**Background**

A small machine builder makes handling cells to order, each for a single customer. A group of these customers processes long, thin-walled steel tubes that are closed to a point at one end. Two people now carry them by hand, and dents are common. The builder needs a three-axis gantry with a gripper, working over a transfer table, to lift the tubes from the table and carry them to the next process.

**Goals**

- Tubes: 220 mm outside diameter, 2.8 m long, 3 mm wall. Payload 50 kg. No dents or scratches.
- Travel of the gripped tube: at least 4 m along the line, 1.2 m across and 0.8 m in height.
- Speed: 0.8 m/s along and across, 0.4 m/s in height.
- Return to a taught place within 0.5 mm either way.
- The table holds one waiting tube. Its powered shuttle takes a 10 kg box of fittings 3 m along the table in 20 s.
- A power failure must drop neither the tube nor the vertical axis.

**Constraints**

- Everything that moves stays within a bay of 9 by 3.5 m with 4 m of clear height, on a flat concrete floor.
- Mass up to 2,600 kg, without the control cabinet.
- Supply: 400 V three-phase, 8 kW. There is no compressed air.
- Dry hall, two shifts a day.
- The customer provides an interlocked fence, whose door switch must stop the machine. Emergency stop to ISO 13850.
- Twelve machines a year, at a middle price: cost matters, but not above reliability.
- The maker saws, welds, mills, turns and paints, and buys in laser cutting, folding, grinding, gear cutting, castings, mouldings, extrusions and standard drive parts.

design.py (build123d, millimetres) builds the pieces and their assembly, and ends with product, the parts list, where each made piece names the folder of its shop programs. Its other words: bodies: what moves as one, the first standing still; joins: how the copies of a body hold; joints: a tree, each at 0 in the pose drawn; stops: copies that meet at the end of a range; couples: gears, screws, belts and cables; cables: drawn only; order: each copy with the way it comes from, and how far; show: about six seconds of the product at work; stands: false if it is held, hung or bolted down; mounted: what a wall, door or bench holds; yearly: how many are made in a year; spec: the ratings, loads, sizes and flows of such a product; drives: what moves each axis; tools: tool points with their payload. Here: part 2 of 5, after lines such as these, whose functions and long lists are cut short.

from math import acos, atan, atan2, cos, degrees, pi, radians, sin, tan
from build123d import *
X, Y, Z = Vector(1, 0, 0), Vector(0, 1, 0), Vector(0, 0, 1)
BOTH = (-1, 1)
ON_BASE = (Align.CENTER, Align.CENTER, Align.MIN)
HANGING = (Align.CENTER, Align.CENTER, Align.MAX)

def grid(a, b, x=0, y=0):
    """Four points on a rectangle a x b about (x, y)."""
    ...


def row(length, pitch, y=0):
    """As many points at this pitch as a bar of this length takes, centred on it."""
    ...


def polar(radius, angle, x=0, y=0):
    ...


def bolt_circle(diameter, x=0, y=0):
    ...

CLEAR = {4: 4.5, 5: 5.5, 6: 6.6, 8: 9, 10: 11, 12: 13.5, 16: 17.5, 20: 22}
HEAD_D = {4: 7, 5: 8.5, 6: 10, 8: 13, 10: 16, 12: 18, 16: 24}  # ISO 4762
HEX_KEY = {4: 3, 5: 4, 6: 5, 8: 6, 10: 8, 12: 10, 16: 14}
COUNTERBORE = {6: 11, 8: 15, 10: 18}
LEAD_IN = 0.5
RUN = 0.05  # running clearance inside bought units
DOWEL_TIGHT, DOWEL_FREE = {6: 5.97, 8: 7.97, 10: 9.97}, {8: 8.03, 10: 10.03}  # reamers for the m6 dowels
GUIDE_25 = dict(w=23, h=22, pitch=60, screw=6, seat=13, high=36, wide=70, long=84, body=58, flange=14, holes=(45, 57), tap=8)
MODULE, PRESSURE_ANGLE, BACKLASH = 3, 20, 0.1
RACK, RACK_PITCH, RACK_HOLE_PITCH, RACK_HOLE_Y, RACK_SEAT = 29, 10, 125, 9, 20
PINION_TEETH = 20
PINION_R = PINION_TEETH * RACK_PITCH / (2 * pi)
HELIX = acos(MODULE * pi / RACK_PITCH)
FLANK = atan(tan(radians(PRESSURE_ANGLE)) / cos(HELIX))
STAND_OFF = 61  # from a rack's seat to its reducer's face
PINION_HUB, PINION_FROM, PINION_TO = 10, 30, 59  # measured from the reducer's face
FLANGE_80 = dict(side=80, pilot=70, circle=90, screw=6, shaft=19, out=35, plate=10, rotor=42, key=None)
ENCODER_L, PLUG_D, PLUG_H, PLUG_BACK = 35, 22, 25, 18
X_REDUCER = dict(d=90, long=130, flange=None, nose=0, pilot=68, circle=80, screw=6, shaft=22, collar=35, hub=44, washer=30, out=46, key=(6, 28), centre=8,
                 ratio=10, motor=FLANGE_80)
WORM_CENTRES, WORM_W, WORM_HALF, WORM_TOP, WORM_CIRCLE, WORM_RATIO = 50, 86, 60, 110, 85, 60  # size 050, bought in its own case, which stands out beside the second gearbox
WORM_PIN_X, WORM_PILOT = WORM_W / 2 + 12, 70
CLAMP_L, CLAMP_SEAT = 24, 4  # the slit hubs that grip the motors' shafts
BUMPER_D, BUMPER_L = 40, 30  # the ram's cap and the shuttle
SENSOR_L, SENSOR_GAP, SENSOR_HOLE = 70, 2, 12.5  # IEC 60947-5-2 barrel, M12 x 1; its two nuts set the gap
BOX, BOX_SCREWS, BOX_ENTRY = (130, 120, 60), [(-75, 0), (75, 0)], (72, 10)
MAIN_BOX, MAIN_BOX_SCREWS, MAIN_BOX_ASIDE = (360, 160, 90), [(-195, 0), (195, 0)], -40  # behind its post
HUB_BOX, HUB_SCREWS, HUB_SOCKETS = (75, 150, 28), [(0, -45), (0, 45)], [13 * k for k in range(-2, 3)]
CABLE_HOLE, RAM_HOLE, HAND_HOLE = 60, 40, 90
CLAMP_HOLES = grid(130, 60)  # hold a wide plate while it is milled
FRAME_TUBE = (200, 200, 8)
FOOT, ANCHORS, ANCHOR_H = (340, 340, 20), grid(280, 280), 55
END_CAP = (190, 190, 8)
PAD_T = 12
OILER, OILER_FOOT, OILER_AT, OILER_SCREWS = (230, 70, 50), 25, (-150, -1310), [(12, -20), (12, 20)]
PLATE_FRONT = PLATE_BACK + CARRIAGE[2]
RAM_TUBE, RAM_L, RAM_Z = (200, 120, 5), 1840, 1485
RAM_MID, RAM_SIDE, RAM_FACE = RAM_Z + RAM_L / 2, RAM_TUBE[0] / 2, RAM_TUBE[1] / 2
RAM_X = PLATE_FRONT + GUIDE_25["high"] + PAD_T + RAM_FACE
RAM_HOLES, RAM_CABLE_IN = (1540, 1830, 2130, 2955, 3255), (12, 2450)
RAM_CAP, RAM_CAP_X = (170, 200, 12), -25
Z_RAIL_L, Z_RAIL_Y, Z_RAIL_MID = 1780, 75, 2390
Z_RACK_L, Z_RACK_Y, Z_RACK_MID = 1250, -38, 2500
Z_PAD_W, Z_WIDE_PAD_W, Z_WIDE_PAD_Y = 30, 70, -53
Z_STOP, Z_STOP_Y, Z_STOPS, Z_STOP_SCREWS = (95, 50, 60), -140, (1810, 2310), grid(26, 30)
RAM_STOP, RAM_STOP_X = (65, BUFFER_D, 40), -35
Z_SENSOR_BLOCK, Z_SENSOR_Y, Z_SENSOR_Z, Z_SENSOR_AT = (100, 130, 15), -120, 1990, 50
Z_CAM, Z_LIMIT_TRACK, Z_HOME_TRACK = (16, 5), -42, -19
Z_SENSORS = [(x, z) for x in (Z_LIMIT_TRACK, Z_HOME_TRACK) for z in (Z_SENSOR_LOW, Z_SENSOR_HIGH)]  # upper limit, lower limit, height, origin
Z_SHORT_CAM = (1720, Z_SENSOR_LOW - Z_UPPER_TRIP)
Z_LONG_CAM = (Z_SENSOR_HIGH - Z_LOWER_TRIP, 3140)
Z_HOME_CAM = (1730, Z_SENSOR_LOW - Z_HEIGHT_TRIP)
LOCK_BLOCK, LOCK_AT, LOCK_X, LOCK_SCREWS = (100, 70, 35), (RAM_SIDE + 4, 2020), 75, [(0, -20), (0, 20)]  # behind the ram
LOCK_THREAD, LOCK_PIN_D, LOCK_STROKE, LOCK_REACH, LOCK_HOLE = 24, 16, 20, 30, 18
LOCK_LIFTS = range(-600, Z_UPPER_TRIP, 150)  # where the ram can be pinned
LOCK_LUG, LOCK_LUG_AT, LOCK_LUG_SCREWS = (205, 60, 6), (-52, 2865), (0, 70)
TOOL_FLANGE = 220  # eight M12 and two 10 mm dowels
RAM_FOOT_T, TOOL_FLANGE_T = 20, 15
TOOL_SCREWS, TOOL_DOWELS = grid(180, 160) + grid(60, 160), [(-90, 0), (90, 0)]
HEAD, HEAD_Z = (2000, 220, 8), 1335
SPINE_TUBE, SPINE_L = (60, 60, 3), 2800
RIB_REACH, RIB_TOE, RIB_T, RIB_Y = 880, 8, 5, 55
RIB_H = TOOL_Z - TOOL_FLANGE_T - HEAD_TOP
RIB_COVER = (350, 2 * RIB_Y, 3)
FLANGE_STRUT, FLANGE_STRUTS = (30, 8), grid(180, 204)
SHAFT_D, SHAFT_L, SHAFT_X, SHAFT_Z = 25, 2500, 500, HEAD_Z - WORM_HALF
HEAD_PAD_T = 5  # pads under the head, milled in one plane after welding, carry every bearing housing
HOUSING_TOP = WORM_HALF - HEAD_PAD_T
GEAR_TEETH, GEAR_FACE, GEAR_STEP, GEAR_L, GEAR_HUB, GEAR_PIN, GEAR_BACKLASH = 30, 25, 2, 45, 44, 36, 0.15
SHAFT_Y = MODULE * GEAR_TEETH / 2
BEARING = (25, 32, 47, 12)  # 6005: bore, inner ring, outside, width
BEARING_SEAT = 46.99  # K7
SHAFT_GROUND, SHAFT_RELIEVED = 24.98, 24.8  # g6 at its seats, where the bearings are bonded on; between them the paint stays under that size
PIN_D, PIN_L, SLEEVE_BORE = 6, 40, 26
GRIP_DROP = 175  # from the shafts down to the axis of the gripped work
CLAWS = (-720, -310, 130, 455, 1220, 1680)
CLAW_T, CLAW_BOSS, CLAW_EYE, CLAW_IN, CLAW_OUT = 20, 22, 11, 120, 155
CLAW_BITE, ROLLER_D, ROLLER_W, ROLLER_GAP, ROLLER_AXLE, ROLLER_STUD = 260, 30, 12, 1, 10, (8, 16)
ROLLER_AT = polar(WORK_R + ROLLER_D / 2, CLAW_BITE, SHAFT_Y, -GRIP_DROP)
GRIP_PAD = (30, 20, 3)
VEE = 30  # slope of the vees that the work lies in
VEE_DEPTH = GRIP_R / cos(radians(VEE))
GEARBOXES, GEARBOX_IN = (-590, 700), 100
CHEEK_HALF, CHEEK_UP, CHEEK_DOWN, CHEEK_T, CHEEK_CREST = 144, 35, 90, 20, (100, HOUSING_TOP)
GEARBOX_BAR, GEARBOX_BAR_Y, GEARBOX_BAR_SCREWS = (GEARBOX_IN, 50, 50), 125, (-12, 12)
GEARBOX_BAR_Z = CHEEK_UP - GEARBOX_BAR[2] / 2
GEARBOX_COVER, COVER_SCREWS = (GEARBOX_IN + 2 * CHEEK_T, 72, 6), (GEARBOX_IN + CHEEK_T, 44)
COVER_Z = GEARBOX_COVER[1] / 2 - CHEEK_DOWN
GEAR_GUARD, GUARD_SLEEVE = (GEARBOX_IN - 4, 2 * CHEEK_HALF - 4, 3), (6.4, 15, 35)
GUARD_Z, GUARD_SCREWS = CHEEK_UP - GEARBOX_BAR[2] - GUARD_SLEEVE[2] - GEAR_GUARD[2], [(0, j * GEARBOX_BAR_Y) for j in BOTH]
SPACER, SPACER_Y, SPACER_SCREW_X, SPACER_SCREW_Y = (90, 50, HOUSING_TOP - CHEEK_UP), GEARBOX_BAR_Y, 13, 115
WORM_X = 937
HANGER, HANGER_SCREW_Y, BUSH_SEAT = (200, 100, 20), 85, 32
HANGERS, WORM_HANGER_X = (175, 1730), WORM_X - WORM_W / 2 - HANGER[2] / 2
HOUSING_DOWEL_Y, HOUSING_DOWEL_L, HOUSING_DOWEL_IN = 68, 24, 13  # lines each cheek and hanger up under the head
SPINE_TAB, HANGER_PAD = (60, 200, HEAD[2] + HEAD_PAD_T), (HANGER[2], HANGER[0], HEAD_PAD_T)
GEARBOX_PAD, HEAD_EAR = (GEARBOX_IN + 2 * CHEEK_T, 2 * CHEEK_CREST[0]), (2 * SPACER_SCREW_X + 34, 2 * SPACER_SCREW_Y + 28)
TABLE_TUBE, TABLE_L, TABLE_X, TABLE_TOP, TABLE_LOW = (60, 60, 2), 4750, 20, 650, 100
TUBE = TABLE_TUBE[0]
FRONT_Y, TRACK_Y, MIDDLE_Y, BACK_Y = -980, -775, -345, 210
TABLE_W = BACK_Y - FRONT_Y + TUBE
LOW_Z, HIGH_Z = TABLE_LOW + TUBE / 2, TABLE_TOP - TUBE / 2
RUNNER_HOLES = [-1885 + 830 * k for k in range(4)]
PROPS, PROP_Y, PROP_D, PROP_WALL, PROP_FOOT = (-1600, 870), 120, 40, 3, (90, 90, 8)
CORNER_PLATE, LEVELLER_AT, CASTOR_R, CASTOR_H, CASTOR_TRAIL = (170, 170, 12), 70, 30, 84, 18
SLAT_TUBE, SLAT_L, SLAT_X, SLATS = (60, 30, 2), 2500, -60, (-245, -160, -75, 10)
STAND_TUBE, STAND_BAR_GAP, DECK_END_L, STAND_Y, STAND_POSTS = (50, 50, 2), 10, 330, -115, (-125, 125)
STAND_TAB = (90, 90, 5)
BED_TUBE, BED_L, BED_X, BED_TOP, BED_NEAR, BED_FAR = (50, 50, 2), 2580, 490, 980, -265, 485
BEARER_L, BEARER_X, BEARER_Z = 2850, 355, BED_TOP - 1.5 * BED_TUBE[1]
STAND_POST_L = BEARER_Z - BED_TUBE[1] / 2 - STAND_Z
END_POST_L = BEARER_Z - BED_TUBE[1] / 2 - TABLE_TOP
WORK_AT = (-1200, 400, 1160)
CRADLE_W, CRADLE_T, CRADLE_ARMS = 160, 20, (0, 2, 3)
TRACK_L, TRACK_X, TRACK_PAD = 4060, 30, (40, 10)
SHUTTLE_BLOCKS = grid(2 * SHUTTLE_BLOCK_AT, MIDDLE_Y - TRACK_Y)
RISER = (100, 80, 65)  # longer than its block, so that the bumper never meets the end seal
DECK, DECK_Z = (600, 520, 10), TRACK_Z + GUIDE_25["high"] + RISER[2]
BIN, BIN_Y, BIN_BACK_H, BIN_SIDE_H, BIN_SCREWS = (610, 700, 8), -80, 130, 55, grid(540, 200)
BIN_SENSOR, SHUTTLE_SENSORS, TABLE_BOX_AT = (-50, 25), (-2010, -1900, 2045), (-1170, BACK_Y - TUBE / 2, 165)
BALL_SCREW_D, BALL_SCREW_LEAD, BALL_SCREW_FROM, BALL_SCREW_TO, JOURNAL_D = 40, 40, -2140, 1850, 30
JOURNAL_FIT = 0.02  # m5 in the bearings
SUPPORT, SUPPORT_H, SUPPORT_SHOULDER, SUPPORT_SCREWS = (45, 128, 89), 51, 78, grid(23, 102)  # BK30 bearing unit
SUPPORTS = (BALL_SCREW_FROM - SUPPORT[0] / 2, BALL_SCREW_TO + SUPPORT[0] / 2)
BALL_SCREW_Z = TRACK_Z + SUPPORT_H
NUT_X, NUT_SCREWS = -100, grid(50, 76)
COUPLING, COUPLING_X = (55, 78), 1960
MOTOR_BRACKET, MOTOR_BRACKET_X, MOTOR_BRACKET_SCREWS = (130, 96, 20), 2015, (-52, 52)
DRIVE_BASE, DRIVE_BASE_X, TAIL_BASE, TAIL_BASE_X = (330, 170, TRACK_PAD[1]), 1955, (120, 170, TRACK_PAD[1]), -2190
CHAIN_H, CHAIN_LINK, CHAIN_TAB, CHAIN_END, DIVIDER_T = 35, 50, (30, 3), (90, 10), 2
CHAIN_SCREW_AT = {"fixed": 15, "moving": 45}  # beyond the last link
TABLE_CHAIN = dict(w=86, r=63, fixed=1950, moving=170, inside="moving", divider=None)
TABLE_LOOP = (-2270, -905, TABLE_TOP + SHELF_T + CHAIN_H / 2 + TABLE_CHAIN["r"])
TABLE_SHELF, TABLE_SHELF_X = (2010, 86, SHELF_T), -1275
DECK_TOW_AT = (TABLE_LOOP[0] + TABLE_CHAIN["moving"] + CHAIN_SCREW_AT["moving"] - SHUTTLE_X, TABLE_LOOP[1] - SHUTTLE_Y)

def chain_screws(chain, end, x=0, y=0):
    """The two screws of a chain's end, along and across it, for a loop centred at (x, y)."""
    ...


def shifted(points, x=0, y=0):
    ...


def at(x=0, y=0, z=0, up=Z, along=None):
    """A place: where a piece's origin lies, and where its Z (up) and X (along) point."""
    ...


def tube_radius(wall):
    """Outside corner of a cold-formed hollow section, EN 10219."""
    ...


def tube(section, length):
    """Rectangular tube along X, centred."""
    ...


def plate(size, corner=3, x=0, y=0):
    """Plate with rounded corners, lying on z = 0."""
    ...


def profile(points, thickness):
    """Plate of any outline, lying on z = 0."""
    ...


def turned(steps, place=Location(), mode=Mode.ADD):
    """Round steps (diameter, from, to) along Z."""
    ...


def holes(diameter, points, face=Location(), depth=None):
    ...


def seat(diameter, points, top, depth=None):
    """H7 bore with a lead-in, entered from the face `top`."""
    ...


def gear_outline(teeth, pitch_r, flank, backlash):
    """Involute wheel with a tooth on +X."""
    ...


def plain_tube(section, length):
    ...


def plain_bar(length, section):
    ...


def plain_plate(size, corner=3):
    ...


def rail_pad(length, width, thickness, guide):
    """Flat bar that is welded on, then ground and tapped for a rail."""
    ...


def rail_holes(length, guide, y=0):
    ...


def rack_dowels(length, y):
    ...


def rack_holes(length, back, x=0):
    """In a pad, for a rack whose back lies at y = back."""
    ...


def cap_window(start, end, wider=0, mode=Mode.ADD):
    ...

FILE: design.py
def make_z_sensor_block():
    with BuildPart() as piece:
        Box(*Z_SENSOR_BLOCK, align=(Align.MIN, Align.CENTER, Align.MIN))
        holes(SENSOR_HOLE, shifted(Z_SENSORS, RAM_X - PLATE_FRONT, -Z_SENSOR_Z))
        holes(6, [(j * Z_SENSOR_AT, 0) for j in BOTH], at(z=Z_SENSOR_BLOCK[2] / 2, up=-X), 14)
    return piece.part


# ================================================================ ram
def make_ram_tube():
    """X runs up the ram, Z toward its rails."""
    with BuildPart() as piece:
        tube(RAM_TUBE, RAM_L)
        front = at(-RAM_MID, 0, -RAM_FACE)
        holes(RAM_HOLE, [(z, 0) for z in RAM_HOLES], front, 8)
        holes(5, [(LOCK_LUG_AT[1], LOCK_LUG_AT[0] + y) for y in LOCK_LUG_SCREWS], front, 8)
        for j in BOTH:
            holes(6, row(Z_RAIL_L, GUIDE_25["pitch"], j * Z_RAIL_Y), at(Z_RAIL_MID - RAM_MID, 0, RAM_FACE), 8)
        holes(8, row(Z_RACK_L, RACK_HOLE_PITCH, Z_RACK_Y + RACK_HOLE_Y), at(Z_RACK_MID - RAM_MID, 0, RAM_FACE), 8)
        holes(RAM_HOLE, [(RAM_CABLE_IN[1] - RAM_MID, -RAM_CABLE_IN[0])], at(y=-RAM_SIDE, up=-Y), 8)
        holes(LOCK_HOLE, [(LOCK_AT[1] - lift - RAM_MID, RAM_X - PLATE_FRONT - LOCK_X) for lift in LOCK_LIFTS], at(y=RAM_SIDE, up=-Y), 8)
    return piece.part


def make_z_rail_pad():
    """It has no datum pins: its rail is set parallel to the other."""
    return rail_pad(Z_RAIL_L, Z_PAD_W, PAD_T, GUIDE_25)


def make_z_rack_pad():
    with BuildPart() as piece:
        Box(Z_RAIL_L, Z_WIDE_PAD_W, PAD_T, align=ON_BASE)
        rail_holes(Z_RAIL_L, GUIDE_25, -Z_RAIL_Y - Z_WIDE_PAD_Y)
        rack_holes(Z_RACK_L, Z_RACK_Y - Z_WIDE_PAD_Y, Z_RACK_MID - Z_RAIL_MID)
    return piece.part


def make_ram_cap():
    with BuildPart() as piece:
        plate(RAM_CAP, 10, x=RAM_CAP_X)
        holes(12, [(0, 0)])
        holes(10, [(-RAM_FACE - BUMPER_D / 2 - 5, -Z_RAIL_Y)])  # a last bumper, over the near guide block
    return piece.part


def make_ram_foot():
    with BuildPart() as piece:
        plate((TOOL_FLANGE, TOOL_FLANGE, RAM_FOOT_T), 8)
        holes(12, TOOL_SCREWS)
        holes(DOWEL_FREE[10], TOOL_DOWELS)
        holes(CLEAR[8], CLAMP_HOLES, at(along=Y))
    return piece.part


def make_ram_stop():
    with BuildPart() as piece:
        Box(*RAM_STOP, align=(Align.MIN, Align.CENTER, Align.MAX))
        holes(10, [(-Z_STOP_Y - RAM_SIDE, 0)], depth=15)
    return piece.part


def make_z_long_cam():
    return plain_bar(Z_LONG_CAM[1] - Z_LONG_CAM[0], Z_CAM)


def make_z_short_cam():
    return plain_bar(Z_SHORT_CAM[1] - Z_SHORT_CAM[0], Z_CAM)


def make_z_home_cam():
    return plain_bar(Z_HOME_CAM[1] - Z_HOME_CAM[0], Z_CAM)


def make_lock_lug():
    """Takes the lock-out tag while the Z drive is serviced; the carriage's lock pin then carries the ram."""
    with BuildPart() as piece:
        plate(LOCK_LUG, 5)
        holes(CLEAR[5], [(y, 0) for y in LOCK_LUG_SCREWS])
        holes(CLEAR[12], [(22 - LOCK_LUG[0] / 2, 0)])
    return piece.part


# ================================================================ gripper
def make_tool_flange():
    with BuildPart() as piece:
        plate((TOOL_FLANGE, TOOL_FLANGE, TOOL_FLANGE_T), 8)
        holes(CLEAR[12], TOOL_SCREWS)
        holes(DOWEL_TIGHT[10], TOOL_DOWELS)
        holes(CLEAR[8], CLAMP_HOLES)
    return piece.part


def make_flange_strut():
    return plain_bar(RIB_H, FLANGE_STRUT)


def housing_holes(x, side=1):
    """In the head, over a cheek or a hanger."""
    holes(CLEAR[8], [(x, j * HANGER_SCREW_Y) for j in BOTH])
    holes(DOWEL_FREE[8], [(x, side * HOUSING_DOWEL_Y)])


def gearbox_holes(x):
    holes(CLEAR[8], grid(2 * SPACER_SCREW_X, 2 * SPACER_SCREW_Y, x))
    for i in BOTH:
        housing_holes(x + i * (GEARBOX_IN + CHEEK_T) / 2, -i)


def housing_top(thickness):
    """The edge by which a cheek or a hanger seats under the head."""
    edge = at(0, HOUSING_TOP, thickness / 2, Y)
    holes(8, [(j * HANGER_SCREW_Y, 0) for j in BOTH], edge, 22)
    holes(DOWEL_TIGHT[8], [(HOUSING_DOWEL_Y, 0)], edge, HOUSING_DOWEL_IN + 2)


def make_head_plate():
    with BuildPart() as piece:
        with BuildSketch():
            Rectangle(*HEAD[:2])
            with Locations(*[(x, 0) for x in GEARBOXES]):
                Rectangle(*HEAD_EAR)
            with Locations((WORM_X, -SHAFT_Y - WORM_CENTRES)):
                Rectangle(FLANGE_80["side"] + 4, FLANGE_80["side"] + 4, mode=Mode.SUBTRACT)
            fillet(vertices(), 4)
        extrude(amount=HEAD[2])
        holes(26, TOOL_SCREWS)  # for the driver
        for x in (HANGERS[0], WORM_HANGER_X):
            housing_holes(x)
        for x in GEARBOXES:
            gearbox_holes(x)
    return piece.part


def make_gearbox_pad():
    with BuildPart() as piece:
        with BuildSketch():
            Rectangle(*GEARBOX_PAD)
            Rectangle(*HEAD_EAR)
            fillet(vertices(), 4)
        extrude(amount=HEAD_PAD_T)
        gearbox_holes(0)
    return piece.part


def make_hanger_pad():
    with BuildPart() as piece:
        plate(HANGER_PAD)
        housing_holes(0)
    return piece.part


def make_head_rib():
    with BuildPart() as piece:
        profile([(-RIB_REACH, 0), (RIB_REACH, 0), (RIB_REACH, RIB_TOE), (TOOL_FLANGE / 2, RIB_H), (-TOOL_FLANGE / 2, RIB_H), (-RIB_REACH, RIB_TOE)], RIB_T)
    return piece.part


def make_rib_cover():
    return plain_plate(RIB_COVER)


def make_spine():
    return plain_tube(SPINE_TUBE, SPINE_L)


def make_spine_tab():
    with BuildPart() as piece:
        plate(SPINE_TAB)
        housing_holes(0)
    return piece.part


def make_gearbox_cheek():
    """Carries a bearing of each claw shaft; the claws clamp the work up into its vee."""
    apex = VEE_DEPTH - GRIP_DROP
    mouth = (CHEEK_DOWN + apex) / tan(radians(VEE))
    shafts = [(j * SHAFT_Y, 0) for j in BOTH]
    with BuildPart() as piece:
        with BuildSketch():
            Polygon((-CHEEK_HALF, CHEEK_UP), (-CHEEK_HALF, -CHEEK_DOWN), (-mouth, -CHEEK_DOWN), (0, apex), (mouth, -CHEEK_DOWN),
                    (CHEEK_HALF, -CHEEK_DOWN), (CHEEK_HALF, CHEEK_UP), align=None)
            fillet(vertices().sort_by_distance((0, apex))[0], 20)
            Rectangle(2 * CHEEK_CREST[0], CHEEK_CREST[1], align=(Align.CENTER, Align.MIN))  # seats under the head
            fillet([vertices().sort_by_distance((j * CHEEK_CREST[0], CHEEK_UP))[0] for j in BOTH], 10)
        extrude(amount=CHEEK_T)
        seat(BEARING_SEAT, shafts, at(z=CHEEK_T), BEARING[3])
        holes(BEARING[2] - 6, shafts)  # the shoulder touches the outer ring only
        housing_top(CHEEK_T)
        for j in BOTH:
            holes(CLEAR[8], [(j * GEARBOX_BAR_Y, GEARBOX_BAR_Z + z) for z in GEARBOX_BAR_SCREWS])
            holes(5, [(k * COVER_SCREWS[1] / 2, 0) for k in BOTH], at(j * CHEEK_HALF, COVER_Z, CHEEK_T / 2, X * j), 14)
    return piece.part


def make_gearbox_bar():
    with BuildPart() as piece:
        Box(*GEARBOX_BAR)
        holes(8, [(i * SPACER_SCREW_X, SPACER_SCREW_Y - GEARBOX_BAR_Y) for i in BOTH], at(z=GEARBOX_BAR[2] / 2), 22)
        holes(6, [(0, 0)], at(z=-GEARBOX_BAR[2] / 2, up=-Z), 17)
        for i in BOTH:
            holes(8, [(0, z) for z in GEARBOX_BAR_SCREWS], at(i * GEARBOX_IN / 2, up=X * i), 20)
    return piece.part


def make_gearbox_cover():
    with BuildPart() as piece:
        plate(GEARBOX_COVER)
        holes(CLEAR[5], grid(*COVER_SCREWS))
        holes(32, [(0, 0)])  # greasing port
    return piece.part


def make_gear_guard():
    with BuildPart() as piece:
        plate(GEAR_GUARD)
        holes(CLEAR[6], GUARD_SCREWS)
    return piece.part


def make_gearbox_spacer():
    with BuildPart() as piece:
        Box(*SPACER, align=ON_BASE)
        holes(CLEAR[8], [(i * SPACER_SCREW_X, SPACER_SCREW_Y - SPACER_Y) for i in BOTH])
    return piece.part


def hanger_plate():
    with BuildSketch() as outline:
        with Locations((0, HOUSING_TOP)):
            Rectangle(*HANGER[:2], align=(Align.CENTER, Align.MAX))
        chamfer(outline.vertices().group_by(Axis.Y)[0], 22)
    extrude(outline.sketch, amount=HANGER[2])
    housing_top(HANGER[2])


def make_hanger():
    with BuildPart() as piece:
        hanger_plate()
        seat(BUSH_SEAT, [(j * SHAFT_Y, 0) for j in BOTH], at(z=HANGER[2]))
    return piece.part


def make_worm_hanger():
    """Centres the worm reducer by its pilot. Both shafts pass free, as their ball bearings lie close by."""
    with BuildPart() as piece:
        hanger_plate()
        seat(WORM_PILOT, [(-SHAFT_Y, 0)], at(z=HANGER[2]))
        holes(CLEAR[8], bolt_circle(WORM_CIRCLE, -SHAFT_Y))
        holes(SHAFT_D + 3, [(SHAFT_Y, 0)])
    return piece.part


def shaft_profile():
    """(x, radius) along a claw shaft: each seat stands a little proud, between two ramps."""
    seats = [(x - CLAW_T / 2 - 5, x + CLAW_T / 2 + 5) for x in (*CLAWS, *HANGERS)] + [(WORM_X - WORM_W / 2, WORM_X + WORM_PIN_X + 10)]
    seats += [(x - GEARBOX_IN / 2 - CHEEK_T, x + GEARBOX_IN / 2 + CHEEK_T) for x in GEARBOXES]
    low, high, end, bevel = SHAFT_RELIEVED / 2, SHAFT_GROUND / 2, SHAFT_L / 2, 0.3
    steps = [(x - SHAFT_X, r) for a, b in sorted(seats) for x, r in ((a - 1, low), (a, high), (b, high), (b + 1, low))]
    return [(-end, low - bevel), (bevel - end, low), *steps, (end - bevel, low), (end, low - bevel)]


def make_claw_shaft():
    """Both shafts are drilled in the same jig, which times the claws and the gears."""
    pins = [*CLAWS, *[x - GEARBOX_IN / 2 + GEAR_PIN for x in GEARBOXES], WORM_X + WORM_PIN_X]
    with BuildPart() as piece:
        with BuildSketch():
            Polygon((-SHAFT_L / 2, 0), (SHAFT_L / 2, 0), *reversed(shaft_profile()), align=None)
        revolve(axis=Axis.X)
        holes(PIN_D, [(x - SHAFT_X, 0) for x in pins], at(up=Y))
    return piece.part


def make_claw():
    """Drawn closed, the pivot at the origin and the work toward +X."""
    work = (SHAFT_Y, -GRIP_DROP)
    tip, toe, heel = (polar(CLAW_EYE, CLAW_BITE + turn, *ROLLER_AT) for turn in (20, 100, 190))
    shoulder = polar(CLAW_OUT, 145, *work)
    throat, notch = polar(CLAW_IN, 145, *work), polar(CLAW_IN, CLAW_BITE - 14, *work)
    with BuildPart() as piece:
        with BuildSketch():
            with BuildLine():
                ThreePointArc(polar(CLAW_BOSS, -35), polar(CLAW_BOSS, 60), polar(CLAW_BOSS, 150))
                Line(polar(CLAW_BOSS, 150), shoulder)
                ThreePointArc(shoulder, polar(CLAW_OUT, 190, *work), tip)
                ThreePointArc(tip, toe, heel)
                Line(heel, notch)
                ThreePointArc(notch, polar(CLAW_IN, 175, *work), throat)
                Line(throat, polar(CLAW_BOSS, -35))
            make_face()
        extrude(amount=CLAW_T)
        seat(SHAFT_D, [(0, 0)], at(z=CLAW_T))
        holes(PIN_D, [(0, 0)], at(z=CLAW_T / 2, up=X), 2 * CLAW_BOSS)
        holes(ROLLER_STUD[0], [ROLLER_AT])
    return piece.part


def make_claw_gear():
    """A tooth stands a quarter pitch off the pin, so that two like gears mesh with their pins in line."""
    teeth = gear_outline(GEAR_TEETH, SHAFT_Y, radians(PRESSURE_ANGLE), GEAR_BACKLASH)
    with BuildPart() as piece:
        extrude(Pos(0, 0, GEAR_STEP) * Rot(0, 0, 90 / GEAR_TEETH) * teeth, amount=GEAR_FACE, dir=Z)
        turned([(BEARING[1], 0, GEAR_STEP), (GEAR_HUB, GEAR_STEP + GEAR_FACE, GEAR_L)])
        seat(SHAFT_D, [(0, 0)], at(z=GEAR_L))
        holes(PIN_D, [(0, 0)], at(z=GEAR_PIN, up=X))
    return piece.part


def make_gear_sleeve():
    with BuildPart() as piece:
        turned([(BEARING[1], 0, GEARBOX_IN - GEAR_L - 0.1)])
        holes(SLEEVE_BORE, [(0, 0)])
    return piece.part


def make_grip_pad():
    return plain_plate(GRIP_PAD, 1)


# ================================================================ table
def mitred_tube(length):
    """Its long side lies at -Y."""
    with BuildPart() as piece:
        tube(TABLE_TUBE, length)
        for i in BOTH:
            split(bisect_by=Plane((i * (length - TUBE) / 2, 0, 0), z_dir=(-i, -1, 0)))
    return piece.part


def make_table_side():
    return mitred_tube(TABLE_L)


def make_table_end():
    return mitred_tube(TABLE_W)


def make_table_runner():
    with BuildPart() as piece:
        tube(TABLE_TUBE, TABLE_L - 2 * TUBE)
        holes(25, [(x - TABLE_X, 0) for x in RUNNER_HOLES], at(z=TUBE / 2), 5)
    return piece.part


def make_track_runner():
    with BuildPart() as piece:
        tube(TABLE_TUBE, TABLE_L - 2 * TUBE)
        holes(6, row(TRACK_L, GUIDE_25["pitch"]), at(TRACK_X - TABLE_X, 0, TUBE / 2), 5)
    return piece.part


def make_table_leg():
    return plain_tube(TABLE_TUBE, HIGH_Z - LOW_Z - TUBE)


def make_front_cross_tube():
    return plain_tube(TABLE_TUBE, MIDDLE_Y - FRONT_Y - TUBE)


def make_back_cross_tube():
    return plain_tube(TABLE_TUBE, BACK_Y - MIDDLE_Y - TUBE)


def make_track_cross_tube():
    return plain_tube(TABLE_TUBE, MIDDLE_Y - TRACK_Y - TUBE)


def make_short_cross_tube():
    return plain_tube(TABLE_TUBE, TRACK_Y - FRONT_Y - TUBE)


def make_corner_plate():
    """The castor's stem is at the origin, under the frame's corner."""
    side, _, thickness = CORNER_PLATE
    near, far = -22, side - 22
    with BuildPart() as piece:
        profile([(near, near), (far, near), (far, 35), (35, far), (near, far)], thickness)
        holes(12, [(0, 0)])
        holes(16, [(LEVELLER_AT, LEVELLER_AT)])
    return piece.part


def make_deck_column():
    with BuildPart() as piece:
        turned([(PROP_D, 0, HIGH_Z - LOW_Z - TUBE - PROP_FOOT[2])])
        holes(PROP_D - 2 * PROP_WALL, [(0, 0)])
    return piece.part


def make_column_foot():
    return plain_plate(PROP_FOOT, 10)


def make_deck_slat():
    return plain_tube(SLAT_TUBE, SLAT_L)


def make_deck_end():
    return plain_tube(STAND_TUBE, DECK_END_L)


def make_stand_bar():
    return plain_tube(STAND_TUBE, STAND_POSTS[1] - STAND_POSTS[0] - STAND_TUBE[0])


def make_stand_strut():
    return plain_tube(STAND_TUBE, STAND_POST_L - STAND_TUBE[1] - STAND_BAR_GAP)


def make_stand_post():
    return plain_tube(STAND_TUBE, STAND_POST_L)


def make_stand_tab():
    return plain_plate(STAND_TAB)


def make_end_post():
    return plain_tube(STAND_TUBE, END_POST_L)


def make_bed_rail():
    return plain_tube(BED_TUBE, BED_L)


def make_bed_bearer():
    return plain_tube(BED_TUBE, BEARER_L)


def make_bed_arm():
    return plain_tube(BED_TUBE, BED_FAR - BED_TUBE[0] - BED_NEAR)


def make_cradle():
    root = WORK_AT[2] - VEE_DEPTH - BED_TOP
    horn = root + CRADLE_W / 2 * tan(radians(VEE))
    with BuildPart() as piece:  # under the work
        profile([(-CRADLE_W / 2, 0), (CRADLE_W / 2, 0), (CRADLE_W / 2, horn), (0, root), (-CRADLE_W / 2, horn)], CRADLE_T)
    return piece.part


def make_track_pad():
    return rail_pad(TRACK_L, *TRACK_PAD, GUIDE_25)


def make_table_shelf():
    with BuildPart() as piece:
        plate(TABLE_SHELF)
        holes(5, chain_screws(TABLE_CHAIN, "fixed", TABLE_LOOP[0] - TABLE_SHELF_X))
    return piece.part


def make_box_plate():
    with BuildPart() as piece:
        plate((BOX[0] + 50, BOX[1], 8), 5)
        holes(6, BOX_SCREWS)
    return piece.part


def make_drive_base():
    with BuildPart() as piece:
        plate(DRIVE_BASE, 5)
        holes(10, shifted(SUPPORT_SCREWS, SUPPORTS[1] - DRIVE_BASE_X))
        holes(CLEAR[8], [(MOTOR_BRACKET_X - MOTOR_BRACKET[2] / 2 - DRIVE_BASE_X, y) for y in MOTOR_BRACKET_SCREWS])
    return piece.part


def make_tail_base():
    with BuildPart() as piece:
        plate(TAIL_BASE, 5)
        holes(10, shifted(SUPPORT_SCREWS, SUPPORTS[0] - TAIL_BASE_X))
    return piece.part


def make_motor_bracket():
    with BuildPart() as piece:
        plate(MOTOR_BRACKET, 3, y=MOTOR_BRACKET[1] / 2 - SUPPORT_H)
        seat(X_REDUCER["pilot"], [(0, 0)], at(z=MOTOR_BRACKET[2]))
        holes(CLEAR[6], bolt_circle(X_REDUCER["circle"]))
        holes(8, [(y, 0) for y in MOTOR_BRACKET_SCREWS], at(0, -SUPPORT_H, MOTOR_BRACKET[2] / 2, -Y), 19)
    return piece.part


# ================================================================ shuttle
def make_shuttle_riser():
    with BuildPart() as piece:
        Box(*RISER, align=ON_BASE)
        holes(CLEAR[8], grid(*GUIDE_25["holes"]))
    return piece.part


def make_shuttle_deck():
    tow_x, tow_y = DECK_TOW_AT
    with BuildPart() as piece:
        with BuildSketch():
            Rectangle(*DECK[:2])
            with Locations((tow_x + 40, tow_y + 45)):
                Rectangle(120, 180)  # tongue that tows the chain
            with Locations((95, 0)):
                Rectangle(270, 320, mode=Mode.SUBTRACT)
            fillet(vertices(), 10)
        extrude(amount=DECK[2])
        for x, y in SHUTTLE_BLOCKS:
            holes(CLEAR[8], grid(*GUIDE_25["holes"], x, y))
        holes(CLEAR[8], shifted(NUT_SCREWS, NUT_X))
        holes(6, BIN_SCREWS)
        holes(5, [(tow_x, tow_y + across) for _, across in chain_screws(TABLE_CHAIN, "moving")])
    return piece.part


def make_bin_floor():
    with BuildPart() as piece:
        with Locations((0, BIN_Y)):
            Box(*BIN, align=ON_BASE)
        holes(CLEAR[6], BIN_SCREWS)
        holes(16, shifted(NUT_SCREWS, NUT_X))  # round the deck's screw heads
        for x, y in SHUTTLE_BLOCKS:
            holes(16, grid(*GUIDE_25["holes"], x, y))
    return piece.part


def make_bin_back():
    with BuildPart() as piece:
        Box(BIN[0] - 2 * BIN[2], BIN_BACK_H, BIN[2], align=(Align.CENTER, Align.MIN, Align.MIN))
        holes(16, [(x, BIN_BACK_H / 2) for x in (-260, 0, 260)])
    return piece.part


def make_bin_side():
    half = BIN[1] / 2
    with BuildPart() as piece:
        with BuildSketch():
            Polygon((-half, 0), (half, 0), (half, BIN_BACK_H), (half - 80, BIN_BACK_H), (half - 80, BIN_SIDE_H), (-half, BIN_SIDE_H), align=None)
            fillet(vertices().sort_by_distance((half - 80, BIN_SIDE_H))[0], 12)
        extrude(amount=BIN[2])
        holes(SENSOR_HOLE, [BIN_SENSOR])
    return piece.part


# ================================================================ bought parts
def make_cap_screw(d, length):
    with BuildPart() as piece:
        turned([(d, -length, 0), (HEAD_D[d], 0, d)])
        with BuildSketch(Plane.XY.offset(d)):
            RegularPolygon(HEX_KEY[d] / 2, 6, major_radius=False)
        extrude(amount=-0.55 * d, mode=Mode.SUBTRACT)
    return piece.part


def make_set_screw(d, length):
    with BuildPart() as piece:
        turned([(d, -length, 0)])
        chamfer(edges().sort_by(Axis.Z)[0], 0.6)
        with BuildSketch():
            RegularPolygon(d / 4, 6, major_radius=False)
        extrude(amount=-0.6 * d, mode=Mode.SUBTRACT)
    return piece.part


def make_nut(d, flats, height):
    with BuildPart() as piece:
        with BuildSketch():
            RegularPolygon(flats / 2, 6, major_radius=False)
            Circle(d / 2, mode=Mode.SUBTRACT)
        extrude(amount=height)
    return piece.part


def make_ring(bore, outside, width):
    """Washer, bush, spring pin or bearing ring."""
    with BuildPart() as piece:
        turned([(outside, 0, width)])
        holes(bore, [(0, 0)])
    return piece.part


def make_dowel(d, length):
    with BuildPart() as piece:
        turned([(d, 0, length)])
        chamfer(edges().filter_by(GeomType.CIRCLE), d / 10)
    return piece.part


def make_anchor():
    with BuildPart() as piece:
        turned([(20, 0, ANCHOR_H)])  # the 115 mm that are bonded into the floor are left off
    return piece.part


def make_bumper(d, length):
    with BuildPart() as piece:
        turned([(10, -10, 0), (d, 0, length)])
        fillet(edges().sort_by(Axis.Z)[-1], 5)
    return piece.part


def make_roller_stud():
    top = ROLLER_GAP + ROLLER_W + RUN
    with BuildPart() as piece:
        turned([(ROLLER_STUD[0], -ROLLER_STUD[1], 0), (14, 0, ROLLER_GAP - RUN), (ROLLER_AXLE, 0, top), (14, top, top + 2)])
        with BuildSketch(Plane.XY.offset(top + 2)):
            RegularPolygon(HEX_KEY[5] / 2, 6, major_radius=False)
        extrude(amount=-5, mode=Mode.SUBTRACT)
    return piece.part


def make_roller():
    with BuildPart() as piece:
        turned([(ROLLER_D, ROLLER_GAP, ROLLER_GAP + ROLLER_W)])
        fillet(edges().filter_by(GeomType.CIRCLE), 1)
        holes(ROLLER_AXLE + 2 * RUN, [(0, 0)])
    return piece.part


def make_lock_plunger():
    # Its spring, and the notch that keeps it drawn back, are left off
    with BuildPart() as piece:
        with BuildSketch():
            RegularPolygon(13.5, 6, major_radius=False)
        extrude(amount=10)
        turned([(LOCK_THREAD, -LOCK_REACH, 0)])
        turned([(LOCK_PIN_D + 2 * RUN, -LOCK_REACH, 7), (8 + 2 * RUN, 7, 10)], mode=Mode.SUBTRACT)
    return piece.part

def make_lock_pin():
    """Drawn back, as it is while the machine works."""
    knob = 10 + LOCK_STROKE
    with BuildPart() as piece:
        turned([(LOCK_PIN_D, -LOCK_REACH, 7), (8, 7, knob), (20, knob, knob + 12), (33, knob + 12, knob + 24)])
        ends = edges().filter_by(GeomType.CIRCLE).sort_by(Axis.Z)
        chamfer([ends[0], ends[-1]], 2)
    return piece.part


def make_eye_bolt():
    with BuildPart() as piece:
        turned([(12, -20, 0), (30, 0, 10)])
        with Locations(at(z=28, up=X)):
            Torus(21, 6)
    return piece.part


def make_tube_plug(section):
    w, h, wall = section
    with BuildPart() as piece:
        plate((w, h, 4), tube_radius(wall))
        with BuildSketch():
            RectangleRounded(w - 2 * wall, h - 2 * wall, wall + 1)
            RectangleRounded(w - 2 * wall - 4, h - 2 * wall - 4, wall, mode=Mode.SUBTRACT)
        extrude(amount=-14)
    return piece.part


def make_grommet(hole, wall):
    with BuildPart() as piece:
        turned([(hole + 3, -wall - 2, -wall), (hole, -wall, 0), (hole + 8, 0, 2)])
        turned([(hole - 4, -wall - 2, 2)], mode=Mode.SUBTRACT)
    return piece.part


def make_cap_grommet():
    wall = END_CAP[2]
    with BuildPart() as piece:
        for start, end, wider in ((-2, 0, 3), (0, wall, 0), (wall, wall + 2, 8)):
            cap_window(start, end, wider)
        cap_window(-2, wall + 2, -4, Mode.SUBTRACT)
    return piece.part


def make_hand_hole_plug():
    wall = FRAME_TUBE[2]
    with BuildPart() as piece:
        turned([(HAND_HOLE + 3, -wall - 2, -wall), (HAND_HOLE, -wall, 0), (HAND_HOLE + 8, 0, 2)])
        turned([(HAND_HOLE - 4, -wall - 2, 0)], mode=Mode.SUBTRACT)
    return piece.part


def rail_outline(guide, play=0):
    """The waisted section of a profile rail, across X."""
    w, h = guide["w"] / 2 + play, guide["h"]
    side = [(w, 0), (w, h - 16), (w - 3, h - 13), (w - 3, h - 9), (w, h - 6), (w, h - 2), (w - 2, h + play)]
    with BuildSketch(Plane.YZ) as outline:
        Polygon(*side, *[(-y, z) for y, z in reversed(side)], align=None)
    return outline.sketch


def make_rail(guide, length):
    with BuildPart() as piece:
        extrude(rail_outline(guide), amount=length / 2, both=True)
        with Locations(*[(x, 0, guide["h"]) for x, _ in row(length, guide["pitch"])]):
            CounterBoreHole((guide["screw"] + 1) / 2, (HEAD_D[guide["screw"]] + 1) / 2, guide["h"] - guide["seat"])
    return piece.part


def make_block(guide):
    """Flanged ball block with its end seals; the origin lies on the rail's seat."""
    waist = guide["holes"][1] - guide["tap"] - 2
    with BuildPart() as piece:
        with Locations((0, 0, guide["high"])):
            Box(guide["body"], guide["wide"], guide["flange"], align=HANGING)
        with Locations((0, 0, 6)):
            Box(guide["long"], waist, guide["high"] - 7, align=ON_BASE)
        extrude(rail_outline(guide, RUN), amount=guide["long"], both=True, mode=Mode.SUBTRACT)
        holes(guide["tap"], grid(*guide["holes"]))
    return piece.part


def make_rack(length):
    """Right-hand rack along X, its seat on z = 0 and its teeth toward +Y; a gap lies at its centre."""
    root = RACK - 2.25 * MODULE
    at_root, at_tip = (RACK_PITCH / 4 + depth * MODULE * tan(FLANK) for depth in (-1.25, 1))
    reach = int(length / 2 / RACK_PITCH) + 2
    teeth = [(k * RACK_PITCH + x, y) for k in range(reach, -reach - 1, -1) for x, y in ((at_tip, RACK), (at_root, root), (-at_root, root), (-at_tip, RACK))]
    with BuildPart() as piece:
        with BuildSketch(Plane.XY.offset(-RACK / 2)):
            with Locations((RACK * tan(HELIX), 0)):
                Polygon((teeth[-1][0], -1), (teeth[0][0], -1), *teeth, align=None)
        extrude(amount=2 * RACK, dir=(-sin(HELIX), 0, cos(HELIX)))
        Box(length, RACK + 1, RACK, align=(Align.CENTER, Align.MIN, Align.MIN), mode=Mode.INTERSECT)
        with Locations(*[(x, y, RACK) for x, y in row(length, RACK_HOLE_PITCH, RACK_HOLE_Y)]):
            CounterBoreHole(CLEAR[8] / 2, COUNTERBORE[8] / 2, RACK - RACK_SEAT)
        holes(DOWEL_FREE[8], rack_dowels(length, RACK_HOLE_Y))
    return piece.part


def make_pinion(reducer):
    """Left-hand pinion, measured from its reducer's face; at the rack's mid-width a tooth lies on +X."""
    twist = -degrees(tan(HELIX) / PINION_R)
    start = Pos(0, 0, PINION_FROM) * Rot(0, 0, twist * (PINION_FROM - STAND_OFF + RACK / 2))
    section = start * gear_outline(PINION_TEETH, PINION_R, FLANK, BACKLASH)
    width = PINION_TO - PINION_FROM
    with BuildPart() as piece:
        add(Solid.extrude_linear_with_rotation(section, (0, 0, PINION_FROM), (0, 0, width), twist * width))
        turned([(reducer["hub"], PINION_HUB, PINION_FROM)])
        seat(reducer["shaft"], [(0, 0)], at(z=PINION_HUB, up=-Z))
        turned([(reducer["washer"] + 3, reducer["out"] + 1, PINION_TO + 1)], mode=Mode.SUBTRACT)
        Box(reducer["shaft"] / 2 + 3, reducer["key"][0], PINION_TO, align=(Align.MIN, Align.CENTER, Align.MIN), mode=Mode.SUBTRACT)  # DIN 6885
    return piece.part


def reducer_drums(reducer):
    """The planet carrier and the input's clamp hub, each as (diameter, from, to)."""
    hub_top = reducer["motor"]["out"] + 5 - reducer["long"]
    return (reducer["d"] - 30, hub_top + 8, -8), (reducer["motor"]["shaft"] + 24, 8 - reducer["long"], hub_top)


def clamp_screw(mouth, shaft):
    """The seat of the screw across a hub's slit; Z of `mouth` points into the hub."""
    return mouth * at(shaft / 2 + 5.5, CLAMP_SEAT, CLAMP_L / 2, Y)


def slit_hub(mouth, shaft):
    with Locations(mouth):
        Box(2 * shaft, 2, CLAMP_L, align=(Align.MIN, Align.CENTER, Align.MIN), mode=Mode.SUBTRACT)
        with Locations((0, 0, CLAMP_L)):
            Box(2 * shaft, 4 * shaft, 1.5, align=(Align.MIN, Align.CENTER, Align.MIN), mode=Mode.SUBTRACT)
    turned([(9.5, 0, 30), (CLEAR[5], -CLAMP_SEAT, 0), (5, -30, -CLAMP_SEAT)], clamp_screw(mouth, shaft), Mode.SUBTRACT)


def reducer_clamp(reducer):
    return at(z=reducer_drums(reducer)[1][1]), reducer["motor"]["shaft"]


def make_reducer(reducer):
    """Planetary reducer's case: the mounting face lies its nose's length below z = 0, the output toward +Z."""
    motor, back, face = reducer["motor"], -reducer["long"], -reducer["nose"]
    with BuildPart() as piece:
        turned([(reducer["d"], back + 45, face), (reducer["pilot"] - 0.02, face, 5)])
        chamfer(edges().sort_by(Axis.Z)[-1], LEAD_IN)
        with BuildSketch(Plane.XY.offset(back)):
            RectangleRounded(motor["side"], motor["side"], 5)
        extrude(amount=45)
        if reducer["flange"]:
            side, thickness = reducer["flange"]
            with BuildSketch(Plane.XY.offset(face)):
                RectangleRounded(side, side, 5)
            extrude(amount=-thickness)
        turned([(d + 2 * RUN, a - RUN, b + RUN) for d, a, b in reducer_drums(reducer)], mode=Mode.SUBTRACT)
        turned([(reducer["collar"] + 2 * RUN, -10, 5), (35, back, -10), (motor["pilot"], back, back + 4)], mode=Mode.SUBTRACT)
        holes(reducer["screw"], bolt_circle(reducer["circle"]), at(z=face), 18)
        holes(motor["screw"], bolt_circle(motor["circle"]), at(z=back), 15)
        turned([(10, 0, motor["side"])], clamp_screw(*reducer_clamp(reducer)), Mode.SUBTRACT)  # for the clamp screw's key
    return piece.part


def make_reducer_output(reducer):
    carrier, _ = reducer_drums(reducer)
    with BuildPart() as piece:
        turned([carrier, (reducer["collar"], carrier[2], PINION_HUB), (reducer["shaft"], PINION_HUB, reducer["out"])])
        chamfer(edges().sort_by(Axis.Z)[-1], LEAD_IN)
        with Locations((0, 0, PINION_HUB + 4)):
            Box(reducer["shaft"] / 2 + 2.5, *reducer["key"], align=(Align.MIN, Align.CENTER, Align.MIN))
        holes(reducer["centre"], [(0, 0)], at(z=reducer["out"]), 20)  # DIN 332
        holes(17, [(0, 0)], at(z=carrier[1]), 26)  # the sun runs in here
    return piece.part


def make_reducer_input(reducer):
    carrier, hub = reducer_drums(reducer)
    motor = reducer["motor"]
    with BuildPart() as piece:
        turned([hub, (16, hub[2], carrier[1] + 25)])
        turned([(motor["shaft"], hub[1], hub[2] - 4)], mode=Mode.SUBTRACT)
        slit_hub(*reducer_clamp(reducer))
        if motor["key"]:
            with Locations((0, 0, hub[1])):
                Box(motor["shaft"] / 2 + 2.8, motor["key"][0], hub[2] - 4 - hub[1], align=(Align.MAX, Align.CENTER, Align.MIN), mode=Mode.SUBTRACT)
    return piece.part


def motor_body(motor, top, length):
    """A servo's square section, notched at the corners for the flange screws."""
    notch = motor["side"] - motor["circle"] * cos(pi / 4) + HEAD_D[motor["screw"]] + 5
    with BuildSketch(Plane.XY.offset(top)) as outline:
        Rectangle(motor["side"], motor["side"])
        with Locations(*grid(motor["side"], motor["side"])):
            RectangleRounded(notch, notch, 6, mode=Mode.SUBTRACT)
    extrude(outline.sketch, amount=-length)


def motor_plug(motor, part):
    """The mouth of the plug on the motor, its brake or its encoder."""
    behind = {"motor": -PLUG_BACK, "brake": motor["brake"] / 2, "encoder": motor["brake"] + PLUG_BACK}[part]
    return 0, motor["side"] / 2 + PLUG_H, -motor["long"] - behind


def make_motor(motor):
    """Housing with stator and bearings: the flange's face on z = 0, the shaft toward +Z."""
    with BuildPart() as piece:
        with BuildSketch():
            RectangleRounded(motor["side"], motor["side"], 5)
        extrude(amount=-motor["plate"])
        motor_body(motor, 0, motor["long"])
        turned([(motor["pilot"] - 0.02, 0, 3)])
        turned([(PLUG_D, -PLUG_H, 0)], at(*motor_plug(motor, "motor"), Y))
        turned([(25 + 2 * RUN, -motor["long"], 3), (motor["rotor"] + 1, 20 - RUN - motor["long"], RUN - 20)], mode=Mode.SUBTRACT)
        holes(CLEAR[motor["screw"]], bolt_circle(motor["circle"]))
    return piece.part


def make_rotor(motor):
    tail = -motor["long"] - motor["brake"]
    with BuildPart() as piece:
        turned([(motor["shaft"], 3, motor["out"]), (25, tail, 3), (motor["rotor"], 20 - motor["long"], -20), (10, tail - 15, tail)])
        chamfer(edges().sort_by(Axis.Z)[-1], LEAD_IN)
        turned([(40, tail - 17, tail - 15)])  # code disc
        if motor["brake"]:
            turned([(motor["rotor"] + 10, -motor["long"] - 12, -motor["long"] - 6)])  # friction disc
        if motor["key"]:
            with Locations((0, 0, motor["out"] - 3)):
                Box(motor["shaft"] / 2 + 2.5, *motor["key"], align=(Align.MAX, Align.CENTER, Align.MAX))
    return piece.part


def make_brake(motor):
    top = -motor["long"]
    with BuildPart() as piece:
        motor_body(motor, top, motor["brake"])
        turned([(PLUG_D - 8, -PLUG_H, 0)], at(*motor_plug(motor, "brake"), Y))
        turned([(26, top - motor["brake"], top), (motor["rotor"] + 12, top - 12.2, top - 5.8)], mode=Mode.SUBTRACT)
    return piece.part


def make_encoder(motor):
    top = -motor["long"] - motor["brake"]
    with BuildPart() as piece:
        motor_body(motor, top, ENCODER_L)
        chamfer(faces().sort_by(Axis.Z)[0].edges(), 3)
        turned([(PLUG_D - 4, -PLUG_H, 0)], at(*motor_plug(motor, "encoder"), Y))
        turned([(46, top - 24, top)], mode=Mode.SUBTRACT)
    return piece.part


WORM_WHEEL = [(40, -WORM_W / 2 + 1, WORM_PIN_X + 8), (76, -12, 12)]
WORM = [(22, -45, WORM_TOP - 42), (43, WORM_TOP - 42, WORM_TOP - 8)]
WORM_CLAMP = at(z=WORM[1][2], up=-Z), FLANGE_80["shaft"]


def make_worm_reducer():
    """The hollow output lies along X; the worm stands upright at -Y."""
    worm = Pos(0, -WORM_CENTRES)
    with BuildPart() as piece:
        with BuildSketch(Plane.YZ):
            with Locations((-12, 0)):
                RectangleRounded(2 * WORM_HALF + 24, 2 * WORM_HALF - 2, 22)
        extrude(amount=WORM_W / 2, both=True)
        turned([(WORM_PILOT - 0.02, 0, WORM_W / 2 + 3)], at(up=-X))
        turned([(56, 0, WORM_TOP)], worm)
        with BuildSketch(Plane.XY.offset(WORM_TOP)):
            with Locations(worm):
                RectangleRounded(FLANGE_80["side"], FLANGE_80["side"], 5)
        extrude(amount=-15)
        turned([(40 + 2 * RUN, -WORM_W, WORM_W), (77, -12 - RUN, 12 + RUN)], at(up=X), Mode.SUBTRACT)
        turned([(d + 2 * RUN, a - RUN, b + RUN) for d, a, b in WORM], worm, Mode.SUBTRACT)
        turned([(30, WORM_TOP - 10, WORM_TOP), (FLANGE_80["pilot"], WORM_TOP - 4, WORM_TOP)], worm, Mode.SUBTRACT)
        holes(6, bolt_circle(FLANGE_80["circle"]), worm * at(z=WORM_TOP), 15)
        holes(8, bolt_circle(WORM_CIRCLE), at(-WORM_W / 2, up=-X), 18)
        turned([(10, 0, FLANGE_80["side"])], worm * clamp_screw(*WORM_CLAMP), Mode.SUBTRACT)
    return piece.part


def make_worm_wheel():
    with BuildPart() as piece:
        turned(WORM_WHEEL, at(up=X))
        holes(SHAFT_D, [(0, 0)], at(up=X))
        holes(PIN_D, [(WORM_PIN_X, 0)], at(up=Y))
    return piece.part


def make_worm():
    with BuildPart() as piece:
        turned(WORM)
        holes(FLANGE_80["shaft"], [(0, 0)], at(z=WORM_TOP), FLANGE_80["out"] + 1)
        slit_hub(*WORM_CLAMP)
    return piece.part


def make_sensor():
    """Its sensing face lies at the origin and looks along -Z."""
    with BuildPart() as piece:
        turned([(12, 0, SENSOR_L - 10), (9, SENSOR_L - 10, SENSOR_L)])
    return piece.part


def box_case(size, screws_at, entry_y=0):
    # Its lid screws, glands and earth stud are left off
    plate(size, 8)
    fillet(faces().sort_by(Axis.Z)[-1].edges(), 4)
    plate((2 * screws_at[1][0] + 20, 30, 4))
    holes(CLEAR[6], screws_at)
    holes(BOX_ENTRY[0], [(0, entry_y)], depth=BOX_ENTRY[1])  # sealed entry plate in its back, which grips the cables


def make_terminal_box():
    length, w, h = MAIN_BOX
    with BuildPart() as piece:
        box_case(MAIN_BOX, MAIN_BOX_SCREWS, -MAIN_BOX_ASIDE)
        with Locations(*[(i * length / 4, -w / 2, h / 2) for i in BOTH]):
            Box(140, 58, 43)  # keyed sockets of size 24B, one for power and one for signals
        with Locations((-length / 2, -w / 4, h / 2)):
            Box(50, 34, 44)  # for the fence's door switch and the stop button outside it
    return piece.part


def make_small_box():
    with BuildPart() as piece:
        box_case(BOX, BOX_SCREWS)
        with Locations((-BOX[0] / 2, -37, BOX[2] / 2), (-BOX[0] / 2, 37, BOX[2] / 2)):
            Box(50, 34, 44)  # keyed sockets for the cabinet's leads
    return piece.part


def make_stop_button():
    with BuildPart() as piece:
        turned([(28, 0, 18), (40, 18, 32)])
        fillet(edges().sort_by(Axis.Z)[-1], 6)
    return piece.part


def make_sensor_hub():
    with BuildPart() as piece:
        plate(HUB_BOX, 4)
        for x in HUB_SOCKETS:
            turned([(10, -HUB_BOX[1] / 2 - 10, HUB_BOX[1] / 2 + 10)], at(x, 0, 18, Y))  # M8 sockets
        holes(CLEAR[6], HUB_SCREWS)
    return piece.part


def make_lubricator():
    length, width, height = OILER
    with BuildPart() as piece:
        Box(50, width, OILER_FOOT, align=ON_BASE)
        with Locations((-length / 2, 0, OILER_FOOT)):
            Box(length, width - 16, height - 12, align=ON_BASE)
        with Locations((-50, 0, OILER_FOOT), (55 - length, 0, OILER_FOOT)):
            Box(100, width, height, align=ON_BASE)  # pump, reservoir
        fillet(edges().filter_by(Axis.X).group_by(Axis.Z)[-1], 8)
        holes(CLEAR[6], OILER_SCREWS)
    return piece.part


def chain_band(chain, height):
    """Side view of a chain: the loop about the origin, the fixed run below and the moving run above, both toward +X."""
    r = chain["r"]
    with BuildSketch(Plane.XZ) as band:
        Circle(r + height / 2)
        Circle(r - height / 2, mode=Mode.SUBTRACT)
        Rectangle(2 * r, 4 * r, align=(Align.MIN, Align.CENTER), mode=Mode.SUBTRACT)
        for z, end in ((-r, "fixed"), (r, "moving")):
            with Locations((0, z)):
                Rectangle(chain[end], height, align=(Align.MIN, Align.CENTER))
    return band.sketch


def chain_seat(chain, end):
    """The face of this run that looks toward what it is screwed to, with Z pointing out of the chain."""
    side = 1 if end == "moving" else -1
    way = -side if chain["inside"] == end else side
    return at(z=side * chain["r"] + way * CHAIN_H / 2, up=Z * way)


def make_chain(chain):
    r, inner = chain["r"], chain["w"] - 16
    links = [Pos(x, 0, z) for z, end in ((-r, "fixed"), (r, "moving")) for x in range(CHAIN_LINK // 2, chain[end] - 20, CHAIN_LINK)]
    links += [Rot(0, -turn, 0) * Pos(0, 0, r) for turn in range(18, 180, 36)]
    with BuildPart() as piece:
        extrude(chain_band(chain, CHAIN_H), amount=chain["w"] / 2, both=True)
        extrude(chain_band(chain, CHAIN_H - 10), amount=inner / 2, both=True, mode=Mode.SUBTRACT)
        if chain["divider"] is not None:
            extrude(Pos(0, chain["divider"]) * chain_band(chain, CHAIN_H - 8), amount=DIVIDER_T / 2, both=True)
        with Locations(*links):
            Box(10, inner, CHAIN_H + 4, mode=Mode.SUBTRACT)  # gaps between the links' crossbars
        with Locations(chain_seat(chain, "fixed") * Pos(chain["fixed"] + CHAIN_TAB[0] / 2, 0)):
            Box(CHAIN_TAB[0], chain["w"], CHAIN_TAB[1], align=HANGING)
        holes(CLEAR[5], chain_screws(chain, "fixed"), chain_seat(chain, "fixed"), 5)
    return piece.part


def make_chain_end(chain):
    """The chain's moving end bracket, lying on its last link."""
    with BuildPart() as piece:
        plate((CHAIN_END[0], chain["w"], CHAIN_END[1]), x=chain["moving"] + CHAIN_SCREW_AT["moving"] + 15 - CHAIN_END[0] / 2)
        holes(CLEAR[5] if chain["inside"] == "moving" else 5, chain_screws(chain, "moving"))
    return piece.part


def make_leveller():
    with BuildPart() as piece:
        turned([(80, 0, 20)])
        chamfer(edges().sort_by(Axis.Z)[-1], 12)
        turned([(16, 20, 140)])
    return piece.part


def make_castor():
    axle = at(CASTOR_TRAIL, 0, CASTOR_R - CASTOR_H, Y)
    with BuildPart() as piece:
        with BuildSketch(Plane.XZ):
            Polygon((-20, -12), (CASTOR_TRAIL - 10, CASTOR_R - CASTOR_H - 9), (CASTOR_TRAIL + 10, CASTOR_R - CASTOR_H - 9), (24, -12), align=None)
        extrude(amount=18, both=True)
        with Locations((0, 0, -18)):
            Box(100, 28 + 2 * RUN, CASTOR_H, align=HANGING, mode=Mode.SUBTRACT)
        turned([(12, 0, 11), (44, -12, 0)])
        turned([(8, -18, 18)], axle)
    return piece.part


def make_castor_wheel():
    with BuildPart() as piece:
        turned([(2 * CASTOR_R, -14, 14)])
        fillet(edges().filter_by(GeomType.CIRCLE), 4)
        holes(8 + 2 * RUN, [(0, 0)])
    return piece.part


def make_ball_screw():
    # Its groove and lock nuts are left off
    with BuildPart() as piece:
        turned([(JOURNAL_D + JOURNAL_FIT, BALL_SCREW_FROM - SUPPORT[0], BALL_SCREW_TO + SUPPORT[0] + 14), (BALL_SCREW_D, BALL_SCREW_FROM, BALL_SCREW_TO),
                (X_REDUCER["shaft"], BALL_SCREW_TO, COUPLING_X - 9)])
        ends = edges().filter_by(GeomType.CIRCLE).sort_by(Axis.Z)
        chamfer([ends[0], ends[-1]], LEAD_IN)
    return piece.part


def make_ball_nut():
    """The nut in its housing."""
    half = DECK_Z - BALL_SCREW_Z
    with BuildPart() as piece:
        with Locations((0, 0, half)):
            Box(80, 100, half + 42, align=HANGING)
        turned([(80, 40, 55)], at(up=X))
        holes(BALL_SCREW_D + 2 * RUN, [(0, 0)], at(up=X))
        holes(8, NUT_SCREWS, at(z=half), 18)
    return piece.part


SUPPORT_RING = [(42, -SUPPORT[0] / 2, SUPPORT[0] / 2), (50, -16, 16)]


def make_screw_support():
    with BuildPart() as piece:
        Box(SUPPORT[0], SUPPORT[1], SUPPORT_SHOULDER, align=ON_BASE)
        Box(SUPPORT[0], 76, SUPPORT[2], align=ON_BASE)
        turned([(d + 2 * RUN, a - RUN, b + RUN) for d, a, b in SUPPORT_RING], at(z=SUPPORT_H, up=X), Mode.SUBTRACT)
        holes(CLEAR[10], SUPPORT_SCREWS)
    return piece.part


def make_support_ring():
    with BuildPart() as piece:
        turned(SUPPORT_RING)
        holes(JOURNAL_D, [(0, 0)])
    return piece.part


def make_coupling():
    with BuildPart() as piece:
        Cylinder(COUPLING[0] / 2, COUPLING[1])
        holes(X_REDUCER["shaft"], [(0, 0)])
        Box(X_REDUCER["shaft"] / 2 + 3, X_REDUCER["key"][0], COUPLING[1], align=(Align.MIN, Align.CENTER, Align.MAX), mode=Mode.SUBTRACT)
    return piece.part
